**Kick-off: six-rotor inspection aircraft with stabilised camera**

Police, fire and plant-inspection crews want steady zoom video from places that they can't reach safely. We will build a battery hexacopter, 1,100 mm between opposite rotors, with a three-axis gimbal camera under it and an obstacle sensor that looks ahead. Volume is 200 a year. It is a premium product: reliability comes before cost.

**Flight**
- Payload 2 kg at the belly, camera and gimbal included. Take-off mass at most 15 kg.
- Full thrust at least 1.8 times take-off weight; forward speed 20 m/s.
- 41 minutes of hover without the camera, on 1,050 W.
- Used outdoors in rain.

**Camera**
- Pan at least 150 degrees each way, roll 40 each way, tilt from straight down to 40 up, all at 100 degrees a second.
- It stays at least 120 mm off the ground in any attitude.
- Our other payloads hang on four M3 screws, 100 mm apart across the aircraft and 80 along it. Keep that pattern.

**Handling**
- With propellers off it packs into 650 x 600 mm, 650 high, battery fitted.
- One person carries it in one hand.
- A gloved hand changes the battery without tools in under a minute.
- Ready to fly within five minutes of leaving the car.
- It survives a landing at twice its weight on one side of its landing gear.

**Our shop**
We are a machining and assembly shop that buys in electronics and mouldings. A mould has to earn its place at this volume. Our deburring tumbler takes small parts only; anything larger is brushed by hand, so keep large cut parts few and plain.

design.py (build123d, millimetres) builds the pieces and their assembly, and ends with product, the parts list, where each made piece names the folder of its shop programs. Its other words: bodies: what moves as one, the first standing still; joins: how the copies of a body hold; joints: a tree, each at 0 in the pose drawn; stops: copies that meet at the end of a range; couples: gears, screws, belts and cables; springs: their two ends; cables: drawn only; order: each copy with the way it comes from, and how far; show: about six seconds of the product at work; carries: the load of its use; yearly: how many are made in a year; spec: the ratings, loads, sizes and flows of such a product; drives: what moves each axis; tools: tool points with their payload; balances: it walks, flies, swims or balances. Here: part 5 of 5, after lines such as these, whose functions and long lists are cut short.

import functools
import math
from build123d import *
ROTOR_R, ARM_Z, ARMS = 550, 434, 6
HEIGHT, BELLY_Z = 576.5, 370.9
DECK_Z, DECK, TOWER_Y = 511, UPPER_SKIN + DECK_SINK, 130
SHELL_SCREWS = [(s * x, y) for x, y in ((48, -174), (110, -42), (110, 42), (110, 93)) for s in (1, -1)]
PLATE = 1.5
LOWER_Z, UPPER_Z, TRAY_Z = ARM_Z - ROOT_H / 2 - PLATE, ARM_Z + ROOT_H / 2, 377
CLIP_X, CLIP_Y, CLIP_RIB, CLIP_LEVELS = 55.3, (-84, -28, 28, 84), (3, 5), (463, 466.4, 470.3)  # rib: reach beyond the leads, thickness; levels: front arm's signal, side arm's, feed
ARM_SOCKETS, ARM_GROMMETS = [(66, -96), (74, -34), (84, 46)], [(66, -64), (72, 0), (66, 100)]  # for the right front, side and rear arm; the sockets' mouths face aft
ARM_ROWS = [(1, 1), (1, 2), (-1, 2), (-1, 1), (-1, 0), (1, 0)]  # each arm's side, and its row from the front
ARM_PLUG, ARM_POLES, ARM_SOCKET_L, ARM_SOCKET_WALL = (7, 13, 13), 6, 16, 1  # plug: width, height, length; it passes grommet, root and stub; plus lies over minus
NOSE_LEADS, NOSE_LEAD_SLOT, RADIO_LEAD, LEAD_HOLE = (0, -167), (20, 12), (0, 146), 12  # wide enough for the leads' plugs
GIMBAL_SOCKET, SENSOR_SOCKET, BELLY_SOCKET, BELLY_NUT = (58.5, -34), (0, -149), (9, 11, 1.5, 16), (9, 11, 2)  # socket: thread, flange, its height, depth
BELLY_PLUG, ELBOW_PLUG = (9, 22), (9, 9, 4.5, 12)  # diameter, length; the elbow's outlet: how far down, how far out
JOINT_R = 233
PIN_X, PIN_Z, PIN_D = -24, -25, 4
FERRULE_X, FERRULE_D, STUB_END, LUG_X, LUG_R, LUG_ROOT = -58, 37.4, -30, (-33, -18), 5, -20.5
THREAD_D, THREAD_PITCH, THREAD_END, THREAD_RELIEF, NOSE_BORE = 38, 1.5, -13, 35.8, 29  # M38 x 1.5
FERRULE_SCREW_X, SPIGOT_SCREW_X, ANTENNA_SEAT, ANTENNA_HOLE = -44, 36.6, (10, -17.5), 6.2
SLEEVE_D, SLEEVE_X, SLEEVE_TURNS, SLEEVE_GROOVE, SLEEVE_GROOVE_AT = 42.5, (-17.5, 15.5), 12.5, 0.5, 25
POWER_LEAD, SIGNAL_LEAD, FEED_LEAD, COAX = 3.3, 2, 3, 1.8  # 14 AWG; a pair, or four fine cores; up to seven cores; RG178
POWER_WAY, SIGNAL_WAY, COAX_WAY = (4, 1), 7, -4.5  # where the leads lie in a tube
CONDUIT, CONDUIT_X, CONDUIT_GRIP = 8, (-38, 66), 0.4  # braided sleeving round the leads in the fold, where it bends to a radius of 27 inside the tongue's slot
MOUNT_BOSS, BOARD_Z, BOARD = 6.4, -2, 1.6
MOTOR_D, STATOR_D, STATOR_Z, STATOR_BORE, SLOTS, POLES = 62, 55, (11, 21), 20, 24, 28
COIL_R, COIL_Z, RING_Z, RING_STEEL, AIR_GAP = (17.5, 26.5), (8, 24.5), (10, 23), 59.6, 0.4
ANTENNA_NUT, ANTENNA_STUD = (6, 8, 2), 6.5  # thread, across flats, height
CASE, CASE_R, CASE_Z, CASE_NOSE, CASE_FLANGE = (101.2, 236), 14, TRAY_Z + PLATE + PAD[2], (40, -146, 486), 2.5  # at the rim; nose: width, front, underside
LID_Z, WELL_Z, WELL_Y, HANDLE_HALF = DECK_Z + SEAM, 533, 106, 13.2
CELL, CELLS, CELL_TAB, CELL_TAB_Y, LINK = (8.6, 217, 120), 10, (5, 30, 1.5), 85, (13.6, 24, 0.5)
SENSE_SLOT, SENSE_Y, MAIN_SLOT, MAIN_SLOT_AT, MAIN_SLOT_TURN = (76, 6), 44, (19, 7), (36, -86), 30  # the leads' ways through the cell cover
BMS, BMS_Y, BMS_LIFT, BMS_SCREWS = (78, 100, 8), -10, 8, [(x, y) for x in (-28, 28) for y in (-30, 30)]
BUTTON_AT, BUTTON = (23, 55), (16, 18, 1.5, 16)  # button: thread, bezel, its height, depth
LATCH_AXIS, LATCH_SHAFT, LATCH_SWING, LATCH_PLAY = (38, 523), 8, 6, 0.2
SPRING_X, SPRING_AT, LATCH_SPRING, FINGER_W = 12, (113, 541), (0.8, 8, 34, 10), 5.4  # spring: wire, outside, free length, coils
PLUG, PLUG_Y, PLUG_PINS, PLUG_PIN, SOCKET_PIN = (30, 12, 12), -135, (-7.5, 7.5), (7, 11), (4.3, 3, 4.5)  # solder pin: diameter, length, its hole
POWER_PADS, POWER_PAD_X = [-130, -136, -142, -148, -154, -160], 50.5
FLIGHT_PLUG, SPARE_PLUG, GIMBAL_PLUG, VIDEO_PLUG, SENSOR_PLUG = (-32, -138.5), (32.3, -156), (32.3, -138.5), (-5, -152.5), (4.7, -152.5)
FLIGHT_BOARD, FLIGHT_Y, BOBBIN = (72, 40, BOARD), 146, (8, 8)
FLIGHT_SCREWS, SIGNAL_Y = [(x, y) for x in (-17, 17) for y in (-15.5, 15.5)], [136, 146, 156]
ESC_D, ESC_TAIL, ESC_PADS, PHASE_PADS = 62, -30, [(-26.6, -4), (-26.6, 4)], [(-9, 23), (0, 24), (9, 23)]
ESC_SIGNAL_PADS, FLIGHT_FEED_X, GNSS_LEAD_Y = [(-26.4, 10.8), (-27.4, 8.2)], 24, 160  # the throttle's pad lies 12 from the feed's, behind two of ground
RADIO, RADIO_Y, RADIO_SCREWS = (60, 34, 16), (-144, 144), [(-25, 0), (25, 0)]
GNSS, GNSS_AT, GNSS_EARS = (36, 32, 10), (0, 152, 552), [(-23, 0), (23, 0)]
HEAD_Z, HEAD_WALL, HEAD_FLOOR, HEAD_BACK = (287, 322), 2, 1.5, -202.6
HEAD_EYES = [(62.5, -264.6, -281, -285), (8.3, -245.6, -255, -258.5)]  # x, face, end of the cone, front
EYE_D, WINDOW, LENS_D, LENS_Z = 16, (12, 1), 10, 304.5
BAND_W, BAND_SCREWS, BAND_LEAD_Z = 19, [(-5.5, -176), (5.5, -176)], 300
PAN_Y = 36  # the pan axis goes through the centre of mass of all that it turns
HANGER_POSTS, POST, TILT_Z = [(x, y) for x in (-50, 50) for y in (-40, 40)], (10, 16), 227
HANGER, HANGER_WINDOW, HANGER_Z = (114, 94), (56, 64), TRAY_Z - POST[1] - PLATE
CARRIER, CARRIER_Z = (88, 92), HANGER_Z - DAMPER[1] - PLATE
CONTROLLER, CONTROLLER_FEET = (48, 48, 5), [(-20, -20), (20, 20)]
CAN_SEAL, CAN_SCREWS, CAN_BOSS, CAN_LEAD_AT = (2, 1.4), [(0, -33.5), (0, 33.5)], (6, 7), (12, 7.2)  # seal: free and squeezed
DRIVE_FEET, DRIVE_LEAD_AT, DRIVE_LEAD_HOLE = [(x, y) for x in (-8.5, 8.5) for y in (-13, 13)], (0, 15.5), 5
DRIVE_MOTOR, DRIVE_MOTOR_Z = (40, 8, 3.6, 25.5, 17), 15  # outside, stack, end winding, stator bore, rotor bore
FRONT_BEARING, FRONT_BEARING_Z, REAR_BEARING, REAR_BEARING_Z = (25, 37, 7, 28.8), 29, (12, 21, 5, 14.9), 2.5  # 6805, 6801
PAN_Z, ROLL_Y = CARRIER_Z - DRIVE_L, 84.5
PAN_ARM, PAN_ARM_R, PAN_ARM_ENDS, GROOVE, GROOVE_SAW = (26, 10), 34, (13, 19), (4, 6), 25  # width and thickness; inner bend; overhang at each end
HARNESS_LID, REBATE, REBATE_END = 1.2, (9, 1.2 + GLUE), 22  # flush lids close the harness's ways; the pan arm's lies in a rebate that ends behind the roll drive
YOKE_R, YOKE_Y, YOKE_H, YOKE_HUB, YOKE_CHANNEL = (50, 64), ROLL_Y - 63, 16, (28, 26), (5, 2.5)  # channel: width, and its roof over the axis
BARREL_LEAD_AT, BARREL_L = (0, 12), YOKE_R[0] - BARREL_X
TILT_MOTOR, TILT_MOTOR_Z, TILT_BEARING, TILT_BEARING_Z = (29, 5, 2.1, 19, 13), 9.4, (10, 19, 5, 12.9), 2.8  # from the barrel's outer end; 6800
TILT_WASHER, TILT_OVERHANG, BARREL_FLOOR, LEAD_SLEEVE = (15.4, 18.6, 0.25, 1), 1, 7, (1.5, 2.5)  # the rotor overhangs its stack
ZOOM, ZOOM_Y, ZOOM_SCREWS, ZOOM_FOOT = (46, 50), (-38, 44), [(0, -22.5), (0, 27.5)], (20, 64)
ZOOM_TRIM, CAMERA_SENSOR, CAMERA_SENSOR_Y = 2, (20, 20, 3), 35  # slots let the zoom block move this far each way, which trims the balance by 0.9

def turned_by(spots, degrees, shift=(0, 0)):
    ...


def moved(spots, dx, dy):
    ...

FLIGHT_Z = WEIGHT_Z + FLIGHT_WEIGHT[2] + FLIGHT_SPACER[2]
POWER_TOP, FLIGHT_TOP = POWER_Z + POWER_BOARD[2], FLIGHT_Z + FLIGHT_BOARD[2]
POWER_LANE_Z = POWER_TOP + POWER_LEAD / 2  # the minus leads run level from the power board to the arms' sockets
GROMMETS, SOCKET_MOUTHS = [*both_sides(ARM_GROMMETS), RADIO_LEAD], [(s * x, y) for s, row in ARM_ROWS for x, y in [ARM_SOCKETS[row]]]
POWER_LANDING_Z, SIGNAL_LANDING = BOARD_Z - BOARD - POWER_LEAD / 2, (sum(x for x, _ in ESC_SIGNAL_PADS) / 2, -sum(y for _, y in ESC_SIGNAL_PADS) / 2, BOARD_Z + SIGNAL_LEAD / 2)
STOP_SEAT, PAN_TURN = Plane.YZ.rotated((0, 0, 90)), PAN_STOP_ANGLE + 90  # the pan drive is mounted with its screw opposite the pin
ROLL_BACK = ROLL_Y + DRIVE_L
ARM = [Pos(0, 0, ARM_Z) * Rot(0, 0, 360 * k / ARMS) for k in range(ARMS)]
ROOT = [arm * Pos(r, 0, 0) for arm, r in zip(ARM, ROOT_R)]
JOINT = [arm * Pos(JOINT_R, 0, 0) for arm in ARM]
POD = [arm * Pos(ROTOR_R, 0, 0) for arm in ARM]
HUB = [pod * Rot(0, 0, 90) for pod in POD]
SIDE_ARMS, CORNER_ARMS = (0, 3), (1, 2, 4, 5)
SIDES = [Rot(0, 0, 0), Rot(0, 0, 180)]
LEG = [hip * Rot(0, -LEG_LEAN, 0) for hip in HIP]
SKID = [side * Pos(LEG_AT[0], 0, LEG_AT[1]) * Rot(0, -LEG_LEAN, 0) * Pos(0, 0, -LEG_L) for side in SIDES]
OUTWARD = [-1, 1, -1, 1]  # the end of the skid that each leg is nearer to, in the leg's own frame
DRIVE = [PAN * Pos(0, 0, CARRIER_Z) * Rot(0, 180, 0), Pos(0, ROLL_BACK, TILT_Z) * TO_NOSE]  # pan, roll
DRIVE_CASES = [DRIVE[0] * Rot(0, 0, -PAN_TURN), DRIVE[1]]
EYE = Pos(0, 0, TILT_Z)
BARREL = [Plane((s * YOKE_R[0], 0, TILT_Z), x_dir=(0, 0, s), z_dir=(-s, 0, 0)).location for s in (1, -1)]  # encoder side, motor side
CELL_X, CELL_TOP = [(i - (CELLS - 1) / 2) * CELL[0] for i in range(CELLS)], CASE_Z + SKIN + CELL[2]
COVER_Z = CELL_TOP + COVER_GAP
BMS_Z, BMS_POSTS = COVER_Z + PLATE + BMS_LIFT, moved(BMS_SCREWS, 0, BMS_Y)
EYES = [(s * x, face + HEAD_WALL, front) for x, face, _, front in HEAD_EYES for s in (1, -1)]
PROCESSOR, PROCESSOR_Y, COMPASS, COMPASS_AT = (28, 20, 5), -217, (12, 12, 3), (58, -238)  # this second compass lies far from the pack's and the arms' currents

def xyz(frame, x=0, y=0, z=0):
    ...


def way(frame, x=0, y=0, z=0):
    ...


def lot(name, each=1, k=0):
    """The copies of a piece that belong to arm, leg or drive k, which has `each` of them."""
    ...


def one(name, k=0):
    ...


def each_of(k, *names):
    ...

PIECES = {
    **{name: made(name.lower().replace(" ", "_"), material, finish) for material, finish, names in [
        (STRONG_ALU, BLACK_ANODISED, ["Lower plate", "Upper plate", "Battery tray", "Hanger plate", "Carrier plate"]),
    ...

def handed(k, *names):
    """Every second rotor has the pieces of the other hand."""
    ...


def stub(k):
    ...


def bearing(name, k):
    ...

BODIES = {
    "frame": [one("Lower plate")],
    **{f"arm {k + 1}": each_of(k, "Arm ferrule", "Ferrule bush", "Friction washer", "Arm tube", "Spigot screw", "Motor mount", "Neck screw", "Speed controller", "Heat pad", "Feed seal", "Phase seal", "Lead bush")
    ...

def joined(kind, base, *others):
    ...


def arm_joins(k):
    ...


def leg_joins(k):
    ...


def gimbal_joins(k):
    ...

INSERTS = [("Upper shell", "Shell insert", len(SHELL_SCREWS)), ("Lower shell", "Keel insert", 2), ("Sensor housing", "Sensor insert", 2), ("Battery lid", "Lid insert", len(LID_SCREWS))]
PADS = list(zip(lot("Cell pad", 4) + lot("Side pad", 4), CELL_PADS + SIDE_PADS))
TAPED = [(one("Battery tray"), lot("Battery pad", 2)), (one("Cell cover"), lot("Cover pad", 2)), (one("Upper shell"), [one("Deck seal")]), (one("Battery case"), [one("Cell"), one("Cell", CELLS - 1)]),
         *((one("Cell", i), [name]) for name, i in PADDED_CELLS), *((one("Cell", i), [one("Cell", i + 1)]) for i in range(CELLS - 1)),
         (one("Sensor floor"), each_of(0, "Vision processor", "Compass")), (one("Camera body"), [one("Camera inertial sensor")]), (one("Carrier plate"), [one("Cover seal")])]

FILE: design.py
JOINS = [
    *(join for k in range(ARMS) for join in arm_joins(k)), *(join for k in range(len(LEG)) for join in leg_joins(k)), *gimbal_joins(0), *gimbal_joins(1),
    *(join for host, insert, count in INSERTS for join in joined("press", one(host), *lot(insert, count))),  # knurled, and set with heat
    *(join for base, others in TAPED for join in joined("glue", base, *others)),  # double-sided tape, which peels for a repair
    *joined("solder", one("Power board"), one("Battery socket")), *(join for i in range(CELLS - 1) for join in joined("solder", one("Cell link", i), one("Cell", i), one("Cell", i + 1))),
    *joined("glue", one("Battery lid"), one("Well plate")), *joined("glue", one("Battery case"), *each_of(0, "Battery plug", "Cell cover")),
    *(join for side in ("Right", "Left") for join in joined("glue", *each_of(0, f"{side} latch", f"{side} grip"))),
    *(join for k, plug in enumerate(("Gimbal plug", "Sensor plug")) for join in joined("press", one("Belly socket", k), one(plug))),
    *joined("glue", one("Sensor housing"), *lot("Stereo camera", 2), one("Rangefinder"), *lot("Sensor window", 4)), *joined("glue", one("Camera front"), one("Camera window")),
    *joined("glue", one("Sensor band"), one("Band bush")), *joined("glue", one("Pan arm"), one("Cable bush")), *joined("glue", one("Yoke"), one("Cable bush", 1)),
    *joined("glue", one("Carrier plate"), *lot("Cable bush", 2, 1)), *joined("snap", one("Upper plate"), *lot("Grommet", len(GROMMETS))),
    *(join for plate in ("Hanger plate", "Carrier plate") for join in joined("snap", one(plate), *lot("Damper ball", 4))),
    *joined("glue", one("Pan arm"), one("Groove lid")), *joined("glue", one("Yoke"), one("Channel lid")), *joined("snap", one("Controller cover"), one("Cover grommet")),
    *joined("glue", *each_of(1, "Tilt barrel", "Tilt bearing outer ring")),  # retaining compound, which sets once the barrel is screwed to the yoke
    *joined("press", one("Pan arm"), one("Stop pin")), *joined("press", one("Yoke"), *lot("Roll stop pin", 2)),  # with retaining compound
]

FOLD, PAN_RANGE, ROLL_RANGE, TILT_RANGE, GIMBAL_SPEED, ROTOR_SPEED = 90, [-170, 170], [-45, 45], [-45, 90], 130, 5600 * 6
SLEEVE_TURN, SLEEVE_TRAVEL = 360 * SLEEVE_TURNS, THREAD_PITCH * SLEEVE_TURNS

JOINTS = [
    *({"name": f"fold {k + 1}", "type": "hinge", "on": "frame", "moves": f"arm {k + 1}", "at": xyz(JOINT[k], PIN_X, 0, PIN_Z), "axis": way(ARM[k], y=1), "range": [0, FOLD],
       "after": {f"lock {k + 1}.turn": SLEEVE_TURN}, "holds_by": each_of(k, "Lock sleeve", "Fixed ferrule")} for k in range(ARMS)),
    *({"name": f"lock {k + 1}", "type": "turn-slide", "on": f"arm {k + 1}", "moves": f"sleeve {k + 1}", "at": xyz(JOINT[k]), "axis": way(ARM[k], x=1),
       "range": {"turn": [0, SLEEVE_TURN], "slide": [0, SLEEVE_TRAVEL]}, "holds_by": each_of(k, "Sleeve ring", "Arm tube")} for k in range(ARMS)),
    *({"name": f"spin {k + 1}", "type": "hinge", "on": f"arm {k + 1}", "moves": f"rotor {k + 1}", "at": xyz(POD[k], z=STATOR_Z[1]), "axis": [0, 0, (-1) ** k]} for k in range(ARMS)),
    # the gimbal's ranges are the controller's; the stop pins meet their screws a degree further on in pan, and five in roll
    {"name": "pan", "type": "hinge", "on": "frame", "moves": "pan arm", "at": xyz(DRIVE[0], z=FRONT_BEARING_Z), "axis": [0, 0, 1], "range": PAN_RANGE},
    {"name": "roll", "type": "hinge", "on": "pan arm", "moves": "yoke", "at": xyz(DRIVE[1], z=FRONT_BEARING_Z), "axis": [0, 1, 0], "range": ROLL_RANGE},
    {"name": "tilt", "type": "hinge", "on": "yoke", "moves": "camera", "at": xyz(EYE), "axis": [1, 0, 0], "range": TILT_RANGE},
    {"name": "battery lift", "type": "slide", "on": "frame", "moves": "battery", "at": [0, 0, UPPER_Z], "axis": [0, 0, 1], "range": [0, DECK_Z - CASE_Z + 5], "comes_out": True, "holds_by": each_of(0, "Right latch", "Upper shell"),
     "after": {"right release": LATCH_SWING, "left release": LATCH_SWING}},  # the left latch holds it likewise
    *({"name": f"{side} release", "type": "hinge", "on": "battery", "moves": f"{side} latch", "at": [s * LATCH_AXIS[0], 0, LATCH_AXIS[1]], "axis": [0, -s, 0], "range": [0, LATCH_SWING]}
      for side, s in (("right", 1), ("left", -1))),
]
STOPS = [{"joint": f"fold {k + 1}", "at": FOLD, "between": each_of(k, "Arm ferrule", "Fixed ferrule")} for k in range(ARMS)]
STOPS += [{"joint": f"lock {k + 1}.slide", "at": end, "between": each_of(k, "Lock sleeve", other)} for k in range(ARMS) for end, other in ((0, "Arm ferrule"), (SLEEVE_TRAVEL, "Spigot screw"))]
STOPS += [{"joint": "battery lift", "at": 0, "between": each_of(0, "Battery case", "Battery pad")}]
STOPS += [{"joint": f"{side.lower()} release", "at": end, "between": each_of(0, f"{side} {piece}", "Battery lid")} for side in ("Right", "Left") for end, piece in ((0, "latch"), (LATCH_SWING, "grip"))]
# Each sleeve turns and slides on its arm, and folds with it; the thread on the fixed ferrule ties its slide to its turn.
COUPLES = [{"follows": f"lock {k + 1}.slide", "drive": f"lock {k + 1}.turn", "ratio": THREAD_PITCH / 360, "between": each_of(k, "Lock sleeve", "Fixed ferrule")} for k in range(ARMS)]
DRIVES = [
    *({"joint": f"spin {k + 1}", "by": each_of(k, "Motor stator", "Magnet ring"), "rated": 0.8, "peak": 1.4, "speed": ROTOR_SPEED} for k in range(ARMS)),
    *({"joint": joint, "by": each_of(k, "Drive stator", "Drive rotor"), "rated": 0.1, "peak": 0.28, "speed": GIMBAL_SPEED} for k, joint in enumerate(("pan", "roll"))),
    {"joint": "tilt", "by": each_of(0, "Tilt stator", "Tilt rotor"), "rated": 0.04, "peak": 0.12, "speed": GIMBAL_SPEED},
]


# ---- Cables

def cable(d, colour, *corners):
    """A cable along corners (body, point[, radius]); a corner with no radius is rounded to three and a third diameters. With a direction in place of the radius, it runs through the point."""
    points = [Vector(*corner[1]) for corner in corners]
    legs = [(b - a).normalized() for a, b in zip(points, points[1:])]
    through = [(corners[0][0], points[0], legs[0])]
    for (body, _, *bend), point, before, after in zip(corners[1:], points[1:], legs, legs[1:]):
        half, r = math.radians(before.get_angle(after)) / 2, bend[0] if bend else d * 10 / 3
        if isinstance(r, Vector) or half < 0.02:
            through.append((body, point, r if isinstance(r, Vector) else (before + after).normalized()))
            continue
        middle = point + (after - before).normalized() * (r / math.cos(half) - r)
        through += [(body, point - before * r * math.tan(half), before), *[(body, middle, (before + after).normalized())] * (half > 0.4), (body, point + after * r * math.tan(half), after)]
    through.append((corners[-1][0], points[-1], legs[-1]))
    return {"d": d, "finish": f"{colour} rubber", "through": [[body, [round(v, 2) for v in p], [round(v, 4) for v in u]] for body, p, u in through]}


def on(body, *points):
    return [(body, point) for point in points]


FINE_LEAD, CAMERA_LEAD, GIMBAL_LEAD, MAIN_LEAD, SENSE_LEAD = 1.5, 1.8, 4, 6.3, 1  # micro harness; the same with the screened video pair; supply, CAN and that pair; 8 AWG; one core
COIL_X, POWER_COIL, SIGNAL_COIL, LANDING_X = (-247, -92), (8.5, 3), (12.5, 2), (-77, -55, -47, -35)  # coils: radius, turns
CONDUIT_POWER, CONDUIT_SIGNAL = (1.7, -0.9), 1.9  # where the leads lie in the conduit
DROP_WAY, ROOT_ENTRY, PLUG_TAIL = 3.2, 7, 4  # the leads lie this far from a grommet's middle, turn onto the arm's axis this far into its root, and leave a plug straight for this far
SIGNAL_PLUG_Z, FEED_LANE_Z, CLIPS_END, BELLY_LANE = FLIGHT_TOP + 2.9, 478, 100, (68, 400)
SIGNAL_LEAVES = (-42, 20)  # where the front and the side arm's signal leads leave the liner


def coil(k, start, end, radius, turns):
    """A lead's slack, wound loosely in the arm's tube between two places (y, z); it holds 45, and the fold draws 38 out."""
    r0, r1, first = math.hypot(*start), math.hypot(*end), math.atan2(start[1], start[0])
    sweep = (turns - 0.25) * math.tau + (math.atan2(end[1], end[0]) - first + math.tau / 4) % math.tau

    def place(t):
        ease = t * t * (3 - 2 * t)
        core = r0 + (r1 - r0) * ease
        r, angle = core + (radius - core) * math.sin(math.pi * t) ** 2, first + sweep * ease
        return (POD[k] * Pos(COIL_X[0] + t * (COIL_X[1] - COIL_X[0]), r * math.cos(angle), r * math.sin(angle))).position
    steps = 6 * turns + 2
    return [(f"arm {k + 1}", place(i / steps), (place(i / steps + 1e-4) - place(i / steps - 1e-4)).normalized()) for i in range(steps + 1)]


def through_the_fold(k, y, z):
    """From the stub's bush, which grips the conduit, to the arm ferrule's, in which it slides."""
    along = Vector(way(ARM[k], x=1))
    return [("frame", xyz(JOINT[k], STUB_END, y, z), along), (f"arm {k + 1}", xyz(JOINT[k], 0, y, z), along)]


def down_the_arm(k, drop, start, end, slack, *landing):
    """From over a grommet down into the root, through stub, fold and coil, then through the pod's bush to the speed controller."""
    y, z = start
    hull = on("frame", drop, (*drop[:2], ARM_Z + z), xyz(ROOT[k], ROOT_ENTRY, math.copysign(DROP_WAY, y) if y else 0, z))
    return [*hull, ("frame", xyz(JOINT[k], FERRULE_SCREW_X, y, z), Vector(way(ARM[k], x=1))), *through_the_fold(k, y, z), *coil(k, start, end, *slack), *on(f"arm {k + 1}", *(xyz(POD[k], *point) for point in ((LANDING_X[0], *end), *landing)))]


def arm_cables(k):
    """The power leads go from the power board to the arm's socket, and from its plug unbroken to the pod; the signal lead goes there from its plug on the flight controller."""
    (s, row), (x, mouth), out = ARM_ROWS[k], SOCKET_MOUTHS[k], []
    hole = Vector(s * ARM_GROMMETS[row][0], ARM_GROMMETS[row][1])
    ahead = (Vector(*xyz(ROOT[k], ROOT_ENTRY)[:2]) - hole).normalized()
    for pole, colour in enumerate(("red", "black")):
        (pad_x, pad_y), y, z, side = ESC_PADS[pole], POWER_PADS[2 * row + pole], POWER_LANE_Z + ARM_POLES * (1 - pole), s * (1 - 2 * pole)
        out.append(cable(POWER_LEAD, colour, ("frame", (s * POWER_PAD_X, y, POWER_LANE_Z)), ("frame", (x, y, z), abs(x) - POWER_PAD_X - 4), ("frame", (x, mouth - ARM_SOCKET_L, z))))
        drop, back = hole + Vector(-ahead.Y, ahead.X) * side * DROP_WAY, mouth + ARM_PLUG[2]
        arm = down_the_arm(k, (drop.X, drop.Y, z), (side * CONDUIT_POWER[0], CONDUIT_POWER[1]), (-pad_y, POWER_WAY[1]), POWER_COIL, *((at_x, -pad_y, POWER_LANDING_Z) for at_x in (LANDING_X[1], pad_x)))
        out.append(cable(POWER_LEAD, colour, *on("frame", (x, back, z), (x, back + PLUG_TAIL, z)), *arm))
    drop, y, z, edge = hole + ahead * DROP_WAY * (1 if row == 2 else -1), SIGNAL_Y[row], CLIP_LEVELS[row], FLIGHT_BOARD[0] / 2
    lane = [(drop.X, y, z)] if row == 2 else [(s * CLIP_X, y, z), (s * CLIP_X, SIGNAL_LEAVES[row], z)]
    landing = [(LANDING_X[1], 0, SIGNAL_LANDING[2]), (LANDING_X[2], 0, SIGNAL_LANDING[2]), (LANDING_X[3], *SIGNAL_LANDING[1:]), SIGNAL_LANDING]
    out.append(cable(SIGNAL_LEAD, "white", ("frame", (s * edge, y, SIGNAL_PLUG_Z)), ("frame", (s * (edge + PLUG_TAIL), y, SIGNAL_PLUG_Z), Vector(s, 0, 0)), *on("frame", *lane),
                     *down_the_arm(k, (drop.X, drop.Y, z), (0, CONDUIT_SIGNAL), (0, SIGNAL_WAY), SIGNAL_COIL, *landing)))
    out.append(cable(CONDUIT, "black", ("frame", xyz(JOINT[k], CONDUIT_X[0])), *through_the_fold(k, 0, 0), (f"arm {k + 1}", xyz(JOINT[k], CONDUIT_X[1]))))
    return out + [cable(SIGNAL_LEAD, "black", *on(f"arm {k + 1}", xyz(POD[k], x, -y, BOARD_Z), xyz(POD[k], x, -y, COIL_Z[0]))) for x, y in PHASE_PADS]


def feed_cable(s, plug):
    """One of the flight controller's two feeds, through the clips on its side of the bay."""
    x, over = s * CLIP_X, FLIGHT_TOP + 14
    return cable(FEED_LEAD, "grey", *on("frame", (*plug, POWER_TOP), (*plug, FEED_LANE_Z), (x, FLIGHT_PLUG[1], FEED_LANE_Z), (x, -CLIPS_END, CLIP_LEVELS[2]), (x, CLIPS_END, CLIP_LEVELS[2]),
                                        (x, FLIGHT_Y, over), (s * FLIGHT_FEED_X, FLIGHT_Y, over), (s * FLIGHT_FEED_X, FLIGHT_Y, FLIGHT_TOP)))


def antenna_cable(k):
    side, low, root_z = SIDES[SIDE_ARMS.index(k)], LOWER_Z + PLATE + 6, ARM_Z + COAX_WAY
    at_antenna = JOINT_R + FERRULE_SCREW_X
    corners = [(RADIO[0] / 2, -132.2, low), (35, -129.3, low), (76, -105.6, low), (68, -30, low), (68, 0, root_z), (at_antenna, 0, root_z), (at_antenna, 0, ARM_Z + ANTENNA_SEAT[1] + ANTENNA_STUD)]
    return cable(COAX, "black", *on("frame", *(xyz(side, *corner) for corner in corners)))


def groove_depth(layer):
    return HARNESS_LID + 2 + 0.9 * layer


def gimbal_cable(d, x, layer, *rest):
    """From the controller down the pan shaft and along the pan arm's groove; `rest` begins where it turns into the roll drive."""
    depth, y = groove_depth(layer), PAN_Y - 0.6 + 0.9 * layer
    z = PAN_Z - PAN_ARM[1] + depth
    return cable(d, "black", ("frame", (x, y, CARRIER_Z + PLATE + CONTROLLER[2])), ("frame", (x, y, CARRIER_Z)), ("pan arm", (x, y, z)), ("pan arm", (x, ROLL_BACK + depth, z), PAN_ARM_R + depth), *rest)


def yoke_cable(d, s, layer, end_y, end_z, body, end_x):
    """On through the roll shaft and round the yoke's channel to one of its eyes, where it turns in."""
    x, z, r = s * 0.9, TILT_Z - 0.9 * layer, sum(YOKE_R) / 2
    round_yoke = [("yoke", (s * r * math.sin(a), YOKE_Y + r * math.cos(a), z), Vector(s * math.cos(a), -math.sin(a))) for a in map(math.radians, (10, 50, 90))]
    return gimbal_cable(d, x, layer, ("pan arm", (x, ROLL_BACK + groove_depth(layer), z)), ("yoke", (x, YOKE_Y + r, z)), *round_yoke,
                        ("yoke", (s * r, end_y, TILT_Z + end_z), 3.05 * d), (body, (s * end_x, end_y, TILT_Z + end_z)))


def sensor_cable(s):
    x, back = s * HEAD_EYES[0][0], EYES[0][1] + 10
    return cable(FINE_LEAD, "black", *on("frame", (x, back, LENS_Z), (x, -243, LENS_Z), (s * 41, -243, LENS_Z), (s * 22, -224, LENS_Z - 6), (s * 10, -222, HEAD_LEAD_Z)))


def battery_cables():
    tab, board, edge, over_cover = CELL_TOP + CELL_TAB[2], BMS_Z + BOARD, BMS_Y - BMS[1] / 2 + 7, COVER_Z + PLATE + 1.2
    main, data, plug_top = board + MAIN_LEAD / 2, board + SIGNAL_LEAD / 2, CASE_NOSE[2] + 6
    out = [cable(SIGNAL_LEAD, "black", *on("battery", *((BUTTON_AT[0], y, z) for y, z in ((BUTTON_AT[1], WELL_Z - BUTTON[3]), (BUTTON_AT[1], over_cover), (36, over_cover), (36, BMS_Z))))),
           cable(SIGNAL_LEAD, "grey", *on("battery", (0, BMS_Y, BMS_Z), (0, BMS_Y, CELL_TOP))),
           cable(SIGNAL_LEAD, "white", *on("battery", (0, edge, data), (0, PLUG_Y, data), (0, PLUG_Y, plug_top)))]  # button; thermistor; CAN
    foot, bend = moved(turned_by([(0, -5), (0, 22)], MAIN_SLOT_TURN), *MAIN_SLOT_AT)
    for s, colour in ((1, "red"), (-1, "black")):
        x = s * PLUG_PINS[1]
        out.append(cable(MAIN_LEAD, colour, *on("battery", (s * foot[0], foot[1], tab + 1), (s * bend[0], bend[1], main), (s * bend[0], edge, main))))
        out.append(cable(MAIN_LEAD, colour, *on("battery", (x, edge, main), (x, PLUG_Y + 2, main), (x, PLUG_Y + 2, plug_top))))
    for i, x in enumerate(CELL_X[:-1]):  # balancing wires
        s, low = (-1) ** i, tab + LINK[2] + SENSE_LEAD / 2
        steps = ((s * (CELL_TAB_Y - 8), low), (BMS_Y + s * SENSE_Y, low), (BMS_Y + s * SENSE_Y, BMS_Z))
        out.append(cable(SENSE_LEAD, "white", *on("battery", *((x + CELL[0] / 2, y, z) for y, z in steps))))
    return out


def nose_cable(d, plug, over, x, low, *rest):
    """From a plug on the power board, over its front edge and down through the plates' slots to the level `low`."""
    return cable(d, "grey", *on("frame", (*plug, POWER_TOP), (*plug, over), (x, NOSE_LEADS[1], over), (x, NOSE_LEADS[1], low), *rest))


CAN_LEAD_Z, RADIO_TOP, SOCKET_TOP = CARRIER_Z + PLATE + CAN_LEAD_AT[1], LOWER_Z + PLATE + RADIO[2], BELLY_Z + BELLY_SOCKET[3]
ELBOW_Z, SENSOR_PLUG_END, HEAD_LEAD_Z = BELLY_Z - BELLY_SOCKET[2] - ELBOW_PLUG[2], BELLY_Z - BELLY_SOCKET[2] - BELLY_PLUG[1], HEAD_Z[0] + HEAD_FLOOR + BOARD + 0.7
COIL_END, TILT_COIL_X = DRIVE_MOTOR_Z - DRIVE_MOTOR[2], YOKE_R[0] - TILT_MOTOR_Z + TILT_MOTOR[2]
VIDEO_LANE_Z, VIDEO_RISE, VIDEO_Z, BOW = BELLY_LANE[1] + 4, (6.5, -169), RADIO_TOP - 6, 13.5  # the leads to the sprung flight controller are bowed, so that they don't hold it
CABLES = [
    *(lead for k in range(ARMS) for lead in arm_cables(k)), *(antenna_cable(k) for k in SIDE_ARMS), *battery_cables(), sensor_cable(1), sensor_cable(-1),
    feed_cable(-1, FLIGHT_PLUG), feed_cable(1, SPARE_PLUG),
    nose_cable(FEED_LEAD, GIMBAL_PLUG, FEED_LANE_Z, 3.5, BELLY_LANE[1], (BELLY_LANE[0], -122, BELLY_LANE[1]), (BELLY_LANE[0], -52, BELLY_LANE[1]), (*GIMBAL_SOCKET, BELLY_LANE[1]), (*GIMBAL_SOCKET, SOCKET_TOP)),
    cable(SIGNAL_LEAD, "blue", *on("frame", *((GIMBAL_SOCKET[0], GIMBAL_SOCKET[1] + 3, z) for z in (SOCKET_TOP, VIDEO_LANE_Z)), *((BELLY_LANE[0], y, VIDEO_LANE_Z) for y in (-52, -126)),
                                   (*VIDEO_RISE, VIDEO_LANE_Z), (*VIDEO_RISE, VIDEO_Z), (VIDEO_RISE[0], RADIO_Y[0] - RADIO[1] / 2, VIDEO_Z))),  # the screened video pair
    cable(GIMBAL_LEAD, "black", *on("frame", *((GIMBAL_SOCKET[0] - ELBOW_PLUG[3] - out, GIMBAL_SOCKET[1], ELBOW_Z) for out in (0, PLUG_TAIL)),
                                    *((CAN_LEAD_AT[0], y, CAN_LEAD_Z) for y in (GIMBAL_SOCKET[1], PAN_Y - CONTROLLER[1] / 2)))),
    nose_cable(SIGNAL_LEAD, VIDEO_PLUG, FEED_LANE_Z - 4, VIDEO_PLUG[0], UPPER_Z - 8, (*VIDEO_PLUG, RADIO_TOP)),
    nose_cable(SIGNAL_LEAD, SENSOR_PLUG, FEED_LANE_Z - 4, 0, BELLY_LANE[1], (*SENSOR_SOCKET, BELLY_LANE[1]), (*SENSOR_SOCKET, SOCKET_TOP)),
    cable(SENSE_LEAD, "black", *on("camera", *(xyz(EYE, 0, CAMERA_SENSOR_Y - y, z) for y, z in ((25, ZOOM[1] / 2), (17, ZOOM[1] / 2 + 1.9), (8, ZOOM[1] / 2 + 1.9))))),
    cable(SIGNAL_LEAD, "grey", *on("frame", *((0, RADIO_LEAD[1] + y, z) for y, z in ((0, FLIGHT_Z), (0, UPPER_Z - 8), (BOW, UPPER_Z - 8), (BOW, RADIO_TOP))))),
    cable(SIGNAL_LEAD, "grey", *on("frame", *((x, GNSS_LEAD_Y, z) for x, z in ((0, GNSS_AT[2] + 5 - GNSS[2]), (0, 525), (2 * BOW, 505), (0, 485), (0, FLIGHT_TOP))))),
    cable(SIGNAL_LEAD, "black", *on("frame", (*SENSOR_SOCKET, SENSOR_PLUG_END), (*SENSOR_SOCKET, BAND_LEAD_Z), (0, HEAD_BACK - 4, BAND_LEAD_Z), (0, PROCESSOR_Y, HEAD_Z[0] + HEAD_FLOOR + PROCESSOR[2] + 0.8))),
    cable(FINE_LEAD, "black", *on("frame", (0, EYES[2][1] + 12, LENS_Z), (0, -225, LENS_Z), (0, -225, HEAD_Z[0] + HEAD_FLOOR + BOARD))),
    cable(SENSE_LEAD, "black", *on("frame", *((x, y, HEAD_LEAD_Z) for x, y in ((COMPASS_AT[0] - 4, -241), (39, -241), (22, -224), (10, -219))))),
    cable(SIGNAL_LEAD, "black", *on("frame", *(xyz(DRIVE_CASES[0], *DRIVE_LEAD_AT, z) for z in (-PLATE - CONTROLLER[2], COIL_END)))),
    gimbal_cable(FINE_LEAD, -0.9, -1, ("pan arm", (-0.9, ROLL_BACK + groove_depth(-1), TILT_Z + DRIVE_LEAD_AT[1])), ("pan arm", (-0.3, ROLL_BACK - COIL_END, TILT_Z + DRIVE_LEAD_AT[1]))),
    yoke_cable(FINE_LEAD, -1, 1, *BARREL_LEAD_AT[::-1], "yoke", TILT_COIL_X),
    yoke_cable(FINE_LEAD, 1, -1, *BARREL_LEAD_AT[::-1], "yoke", YOKE_R[0] - BARREL_FLOOR),
    yoke_cable(CAMERA_LEAD, 1, 1, 0, -0.9, "camera", ZOOM[0] / 2),
]


# ---- Order of assembly

ABOVE, BELOW, FRONT, REAR = [0, 0, 1], [0, 0, -1], [0, -1, 0], [0, 1, 0]


def put(what, side=None, travel=20):
    return {"put": [what] if isinstance(what, str) else what, **({"from": side, "travel": travel} if side else {})}


def group(name, *steps):
    return {"group": name, "steps": list(steps)}


def spar_steps(k):
    out, back = way(ARM[k], x=1), way(ARM[k], x=-1)
    return [group(f"spar {k + 1}", put(stub(k)), put(one("Arm root", k), back, 45), put(one("Fixed ferrule", k), out, 35), put(each_of(k, "Root pin screw", "Stub screw"), ABOVE, 8)),
            put(f"@spar {k + 1}", ABOVE, 50)]


def arm_steps(k):
    """The arm's two plugs go in through stub, root and grommet ahead of it, and are plugged in while the hull is open."""
    out, n = way(ARM[k], x=1), k + 1
    return [
        group(f"bell {n}", put(one("Motor bell", k)), put(one("Magnet ring", k), BELOW), put(one("Motor shaft", k), ABOVE, 40)),
        # The shaft goes into the upper bearing while a tube anvil, piloted in the empty lower seat, backs the inner ring.
        # The lower bearing follows under a ram that bears on both its rings, with the base held by its flange and the shaft backed at its head.
        group(f"motor {n}", put(one("Motor base", k)), put(bearing("Rotor", 2 * k + 1), ABOVE, 8), put(each_of(k, "Motor stator", "Motor windings"), ABOVE, 25),
              put(one("Shaft shim", k), ABOVE, 5), put(f"@bell {n}", ABOVE, 30), put(bearing("Rotor", 2 * k), BELOW, 8), put(one("Shaft clip", k), way(HUB[k], x=-1), 12)),
        group(f"lock {n}", put(one("Lock sleeve", k)), put(one("Sleeve ring", k), out, 8)),
        group(f"wing {n}", put(one("Arm ferrule", k)), put(one("Ferrule bush", k), out, 46), put(one("Friction washer", k), way(ARM[k], y=1), 6),
              put(f"@lock {n}", out, 70), put(one("Arm tube", k), out, 40), put(one("Spigot screw", k), BELOW, 8), put(one("Lead bush", k), out, 45),
              put(one("Motor mount", k), out, 30), put(one("Neck screw", k), ABOVE, 8), put(f"@motor {n}", ABOVE), put(lot("Motor screw", 4, k), BELOW),
              put(one("Heat pad", k), BELOW), put(one("Speed controller", k), BELOW), put(lot("Controller screw", 2, k), BELOW), {"put": each_of(k, "Feed seal", "Phase seal"), "in_place": "poured"},
              put(one("Pod shell", k), ABOVE, 45), put(one("Pod cover", k), BELOW, 25), put(lot("Cover screw", 2, k) + lot("Pod screw", 3, k), BELOW, 30),
              put(handed(k, "Hub seat", "Hub claw"), ABOVE), put(lot("Hub screw", 4, k), ABOVE)),
        put(one("Socket bush", k), out, 50), put(f"@wing {n}", out, 40), put(one("Hinge pin", k), way(ARM[k], y=-1), 31), *(put(one(name, k), way(ARM[k], y=1), 9) for name in ("Disc spring", "Hinge nut")),
        put(one("Arm plug", k), REAR, 10)]


def propeller_steps(k):
    return [put(handed(k, "Propeller"), ABOVE, 12), put(one("Propeller cap", k), ABOVE, 10), put(lot("Propeller screw", 2, k), ABOVE, 15)]


def bolt_steps(k, bolt, nut, each):
    return [put(lot(bolt, each, k), way(LEG[k], y=OUTWARD[k]), 30), put(lot(nut, each, k), way(LEG[k], y=-OUTWARD[k]), 10)]


def gear_steps(side):
    legs, down = (2 * side, 2 * side + 1), way(SKID[side], z=-1)
    steps = [step for k in legs for step in (put(one("Leg socket", k), down, 30), *bolt_steps(k, "Leg bolt", "Leg nut", 2), put(one("Strut", k), down, 30), *bolt_steps(k, "Socket bolt", "Socket nut", 2))]
    skid = [step for k in legs for end in [way(LEG[k], y=OUTWARD[k])] for step in
            (put(one("Skid tee", k), end, 180), put(lot("Skid screw", 2, k), way(LEG[k], z=1), 10), put(one("Skid plug", k), end, 15), put(one("Skid foam", k), end, 135))]
    return [*steps, group(f"skid {side + 1}", put(one("Skid tube", side)), *skid), put(f"@skid {side + 1}", down, 30), *(step for k in legs for step in bolt_steps(k, "Tee bolt", "Tee nut", 1))]


def cartridge_steps(k):
    out, back = way(DRIVE[k], z=1), way(DRIVE[k], z=-1)
    return [group(f"spindle {k + 1}", put(one("Drive shaft", k)), put(one("Drive rotor", k), back, 28), put(one("Drive encoder ring", k), back, 15), put(bearing("Front", k), out, 15),
                  put(bearing("Rear", k), back, 8)),
            group(f"cartridge {k + 1}", put(one("Drive housing", k)), put(one("Wave washer", k), out, 36), put(one("Drive encoder reader", k), out, 30), put(each_of(k, "Drive stator", "Drive windings"), out, 26),
                  put(f"@spindle {k + 1}", out, 36), put(one("Drive cap", k), out, 15), put(lot("Cap screw", 4, k), out, 12),
                  put(one("Stop screw", k), way(DRIVE_CASES[k] * STOP_SEAT.location, z=1), 8))]


def camera_steps():
    steps, inside = [], ([one("Tilt encoder reader")], each_of(0, "Tilt stator", "Tilt windings"))
    for k, turning in enumerate(("Tilt encoder ring", "Tilt rotor")):
        out = way(BARREL[k], z=-1)
        steps += [put(one("Trunnion", k), out, 8), put(lot("Trunnion screw", 4, k), out, 24), put(one(turning), out), put(f"@barrel {k + 1}", out, 22), put(bearing("Tilt", k), out, 10)]
    return [*(group(f"barrel {k + 1}", put(one("Tilt barrel", k)), put(inside[k], way(BARREL[k], z=1))) for k in (0, 1)),
            group("camera", put(one("Camera body")), put(one("Camera inertial sensor"), REAR, 25), put(one("Zoom block"), FRONT, 95), put(lot("Zoom screw", 2), BELOW, 10), *steps,
                  put(one("Camera back"), REAR, 10), put(lot("Back screw", 4), REAR, 14), put(one("Camera front"), FRONT, 15), put(lot("Front screw", 4), FRONT, 30), put(one("Camera window"), FRONT, 8))]


BUILD = [
    put(one("Lower plate")), *(step for k in range(ARMS) for step in spar_steps(k)), put(lot("Lower root screw", 4 * ARMS), BELOW, 12),
    put(lot("Leg pillar", 4), ABOVE), put(lot("Tray spacer", 8), BELOW), put(lot("Spacer screw", 8), ABOVE, 12),
    put(each_of(0, "Video radio", "Data radio"), ABOVE, 45), put(lot("Radio screw", 4), BELOW, 12),
    group("upper plate", put(one("Upper plate")), put(lot("Grommet", len(GROMMETS)), ABOVE, 6), put(lot("Board spacer", 4) + lot("Board damper", 4), ABOVE, 12), put(lot("Board nut", 8), BELOW, 12),
          put(one("Bay liner"), ABOVE, 50), put(lot("Liner screw", 4), BELOW, 12), put(lot("Arm socket", ARMS), ABOVE, 10), put(lot("Socket screw", 2 * ARMS), BELOW, 12)),
    put("@upper plate", ABOVE, 50), put(lot("Upper root screw", 4 * ARMS), ABOVE, 12),
    put(lot("Leg bracket", 4), BELOW), put(lot("Bracket screw", 8), ABOVE, 55),
    group("power board", put(one("Power board")), put(one("Battery socket"), ABOVE, 10)), put("@power board", ABOVE),
    put(lot("Board screw", 4), ABOVE), put(one("Flight weight"), ABOVE), put(lot("Flight spacer", 4), ABOVE), put(one("Flight controller"), ABOVE), put(lot("Flight screw", 4), ABOVE),
    group("tray", put(one("Battery tray")), put(lot("Payload post", 4), BELOW), put(lot("Post screw", 4), ABOVE, 12), put(lot("Battery pad", 2), ABOVE, 8)), put("@tray", BELOW), put(lot("Tray screw", 4), BELOW, 12),
    *({"put": [one("Antenna nut", i)], "path": [[0, 0, 6], [50 * v for v in way(ARM[k], x=1)]]} for i, k in enumerate(SIDE_ARMS)), put(lot("Antenna", 2), BELOW, 10),
    *(step for k in range(ARMS) for step in arm_steps(k)),
    group("lower shell", put(one("Lower shell")), put(lot("Keel insert", 2), BELOW, 10), put(lot("Belly socket", 2), BELOW), put(lot("Belly nut", 2), ABOVE)),
    put("@lower shell", BELOW, 90), put(lot("Belly screw", 4), BELOW, 15),
    group("upper shell", put(one("Upper shell")), put(lot("Shell insert", len(SHELL_SCREWS)), BELOW, 10), put(one("Satellite receiver"), BELOW, 130), put(lot("Receiver screw", 2), BELOW, 130), put(one("Deck seal"), ABOVE, 70)),
    put("@upper shell", ABOVE, 60), put(lot("Shell screw", len(SHELL_SCREWS)), BELOW, 70),
    *gear_steps(0), *gear_steps(1),
    *cartridge_steps(0), *cartridge_steps(1), *camera_steps(),
    group("hanger", put(one("Hanger plate")), put(lot("Catch post", 2), BELOW), put(lot("Catch screw", 2), ABOVE, 12)),
    group("pan arm", put(one("Pan arm")), put(one("Stop pin"), ABOVE, 12), put(one("Cable bush"), ABOVE, 6)), group("yoke", put(one("Yoke")), put(one("Cable bush", 1), REAR, 6), put(lot("Roll stop pin", 2), REAR)),
    group("controller cover", put(one("Controller cover")), put(one("Cover grommet"), FRONT, 6)),
    group("gimbal", put(one("Carrier plate")), put(lot("Cable bush", 2, 1), ABOVE, 6), put("@cartridge 1", BELOW), put(lot("Pan drive screw", 4), ABOVE, 12), put(one("Gimbal controller"), ABOVE), put(lot("Carrier screw", 2), BELOW, 12),
          put(one("Cover seal"), ABOVE, 15), put("@controller cover", ABOVE), put(lot("Gimbal cover screw", 2), BELOW, 12),
          put(lot("Damper ball", 4), ABOVE, 10), put("@hanger", ABOVE, 20), put(lot("Catch washer", 2), BELOW, 6), put(lot("Washer screw", 2), BELOW, 10),
          put("@pan arm", BELOW), put(lot("Pan arm screw", 4), BELOW), put(one("Groove lid"), [0, -0.7071, -0.7071], 8), put("@cartridge 2", FRONT), put(lot("Roll drive screw", 4), REAR)),
    put("@gimbal", BELOW, 30), put(lot("Hanger screw", 4), BELOW, 30), put(one("Gimbal plug"), BELOW, 12), put("@yoke", FRONT), put(lot("Yoke screw", 4), FRONT, 25), put("@camera", FRONT, 70),
    *(step for k in (0, 1) for out in [way(BARREL[k], z=-1)] for step in
      (put(one(("Tilt wave washer", "Tilt shim")[k]), out), put(one("Bearing cap", k), out), put(lot("Barrel screw", 3, k), out, 22), put(one("Lead sleeve", k), out, 24),
       group(f"eye lid {k + 1}", put(one("Eye lid", k)), put(one("Eye ring", k), way(BARREL[k], z=1), 5)), put(f"@eye lid {k + 1}", out, 8))),
    put(one("Channel lid"), BELOW),
    group("sensor band", put(one("Sensor band")), put(one("Band bush"), REAR, 8)),
    group("sensor floor", put(one("Sensor floor")), put(each_of(0, "Vision processor", "Compass"), ABOVE, 8)),
    group("sensor head", put(one("Sensor housing")), put(lot("Sensor insert", 2), REAR, 10), {"put": lot("Stereo camera", 2), "path": [[0, 20, 0], [0, 0, -30]]}, {"put": [one("Rangefinder")], "path": [[0, 13, 0], [0, 0, -30]]},
          put(lot("Sensor window", 4), FRONT, 6), put("@sensor floor", BELOW, 10), put(lot("Floor screw", 4), BELOW, 12), put("@sensor band", REAR, 10), put(lot("Sensor screw", 2), REAR, 14)),
    put("@sensor head", BELOW), put(lot("Band screw", 2), BELOW, 14), put(one("Sensor plug"), BELOW, 12),
    group("battery lid", put(one("Battery lid")), put(lot("Lid insert", 3), BELOW, 10), put(one("Well plate"), BELOW, 30), put(one("Power button"), ABOVE, 50), put(one("Button nut"), BELOW, 30)),
    group("latches", put(one("Right latch")), put(one("Latch spring"), [-1, 0, 0], 6), put(one("Left latch"), [-1, 0, 0], 6)),
    group("cell cover", put(one("Cell cover")), put(lot("Manager spacer", 4), ABOVE, 10), put(lot("Cell cover screw", 4), BELOW, 10), put(lot("Cover pad", 2), BELOW, 6)),

    group("cell stack", put(one("Cell")), *(put(cell, [1, 0, 0]) for cell in lot("Cell", CELLS)[1:]), put(lot("Cell link", CELLS - 1), ABOVE),
          *(put(name, way(pad, z=1)) for name, pad in PADS)),
    group("battery pack", put(one("Battery case")), put("@cell stack", ABOVE, 150), put("@cell cover", ABOVE, 30), put(one("Battery manager"), ABOVE), put(lot("Manager screw", 4), ABOVE, 10),
          put(one("Battery plug"), ABOVE, 50), put("@latches", ABOVE, 50), put("@battery lid", ABOVE, 40), put(lot("Lid screw", 3), BELOW, 30), put(each_of(0, "Right grip", "Left grip"), ABOVE, 45)),
]
ORDER = [
    *BUILD, put("@battery pack", ABOVE, 140),  # the hooks swing aside on their ramps
    *(step for k in range(ARMS) for step in propeller_steps(k)),
]


def flying(turns, seconds, **gimbal):
    return {"move": {**{f"spin {k + 1}": 360 * turns for k in range(ARMS)}, **gimbal}, "seconds": seconds, "steady": True}


def by_hand(joint, value, seconds):
    return {"move": {joint.format(k + 1): value for k in SIDE_ARMS}, "seconds": seconds}


SHOW = [flying(2, 0.9, tilt=35), flying(5, 1.1, pan=-100, tilt=60), flying(10, 1.6, pan=100, roll=25, tilt=90), flying(12, 0.8, pan=30, roll=-25, tilt=20), flying(13, 0.6, pan=0, roll=0, tilt=0),
        by_hand("lock {}.turn", SLEEVE_TURN, 0.4), by_hand("fold {}", FOLD, 0.7), by_hand("fold {}", 0, 0.6), by_hand("lock {}.turn", 0, 0.3)]

product = {
    "name": "Industrial hexacopter, 1100 mm, with gimbal camera",
    "yearly": 200,
    "pieces": PIECES,
    "bodies": BODIES,
    "joins": JOINS,
    "joints": JOINTS,
    "stops": STOPS,
    "couples": COUPLES,
    "springs": [{"copy": one("Latch spring"), "from": ["left latch", [-SPRING_X, *SPRING_AT]], "to": ["right latch", [SPRING_X, *SPRING_AT]]}],
    "drives": DRIVES,
    "tools": [{"on": one("Hanger plate"), "at": [0, PAN_Y, HANGER_Z], "payload_kg": 2}],
    "balances": True,
    # Supply rails
    #   37 V, 40 A in hover with the gimbal, 153 A at most: ten cells in series, through the management board's 200 A fuse and switch, 8 AWG leads and the plug to the power board. The pack's nose lets it in one way only.
    #     The management board reports cells, current and temperature over CAN, by the plug's signal contacts; in flight it only warns.
    #     Each arm has a 40 A fuse on the power board, and the gimbal one of 3 A, so that a fault there leaves the rest running.
    #   5 V, 3 A: step-down with its own fuse, for the flight controller, and through a fuse each on that board for the data radio (0.8 A, fuse 1.5) and the satellite receiver (0.1 A, fuse 0.5).
    #   Spare 5 V, 0.2 A: a regulator on the 12 V rail, with its own fuse and its own lead. The flight processor draws on both through diodes, so no one short, fuse or lead stops it.
    #   12 V, 3 A: step-down with its own fuse, for the video radio (0.7 A), the obstacle sensor (0.4 A) and the spare 5 V, each behind a further fuse.
    #   12 V, 6 A: step-down on the gimbal controller, for its three motors at their peaks (5.2 A) and the zoom block (0.4 A); it takes 1.8 A through doubled poles of the belly plug.
    # Loads
    #   Six rotor motors: a speed controller under each, which measures its current and temperature and holds it to 25 A; three phase leads go up to the windings. They need no encoder or brake.
    #   Two 14 AWG leads go to each arm's socket on the upper plate, and from its plug unbroken to the pod; so does a signal pair from the flight controller, each of whose outputs has a resistor and a clamp against 42 V.
    #     With the upper shell off, both plugs out and the hinge pin drawn, the arm comes off.
    #   Pan, roll and tilt motors, 2, 2 and 1.2 A, and their encoders: the gimbal controller's three bridges and inputs, by the harness through the hollow shafts. The controller's lead plugs into the belly.
    #   Zoom block and the camera's inertial sensor: the same harness, through the right trunnion.
    #   Stereo cameras, rangefinder and the head's compass: the vision processor, whose lead plugs into the belly.
    #     Gimbal and head share a CAN pair of their own, apart from the battery's; both transceivers stand 60 V, and each pair has a 48 V TVS array at its plug on the flight controller.
    #   Radios: a lead each from the board above them, and a coaxial lead each to an antenna.
    #   Satellite receiver, with the compass that the aircraft needs to fly home: one lead to the flight controller.
    #   Stop: the power button opens the management board's switch, which cuts every rail.
    "cables": CABLES,
    "order": ORDER,
    "show": SHOW,
    "carries": [{"on": [one("Hanger plate")], "newtons": 20}],
    "spec": {"grams": 5000 + 5100 + 1275, "size": [None, None, HEIGHT], "volts": 37, "watts": 1050, "run_hours": 0.68,
             "loads": [{"on": one("Propeller cap"), "newtons": 52, "way": ABOVE}]},  # one rotor's full thrust
}
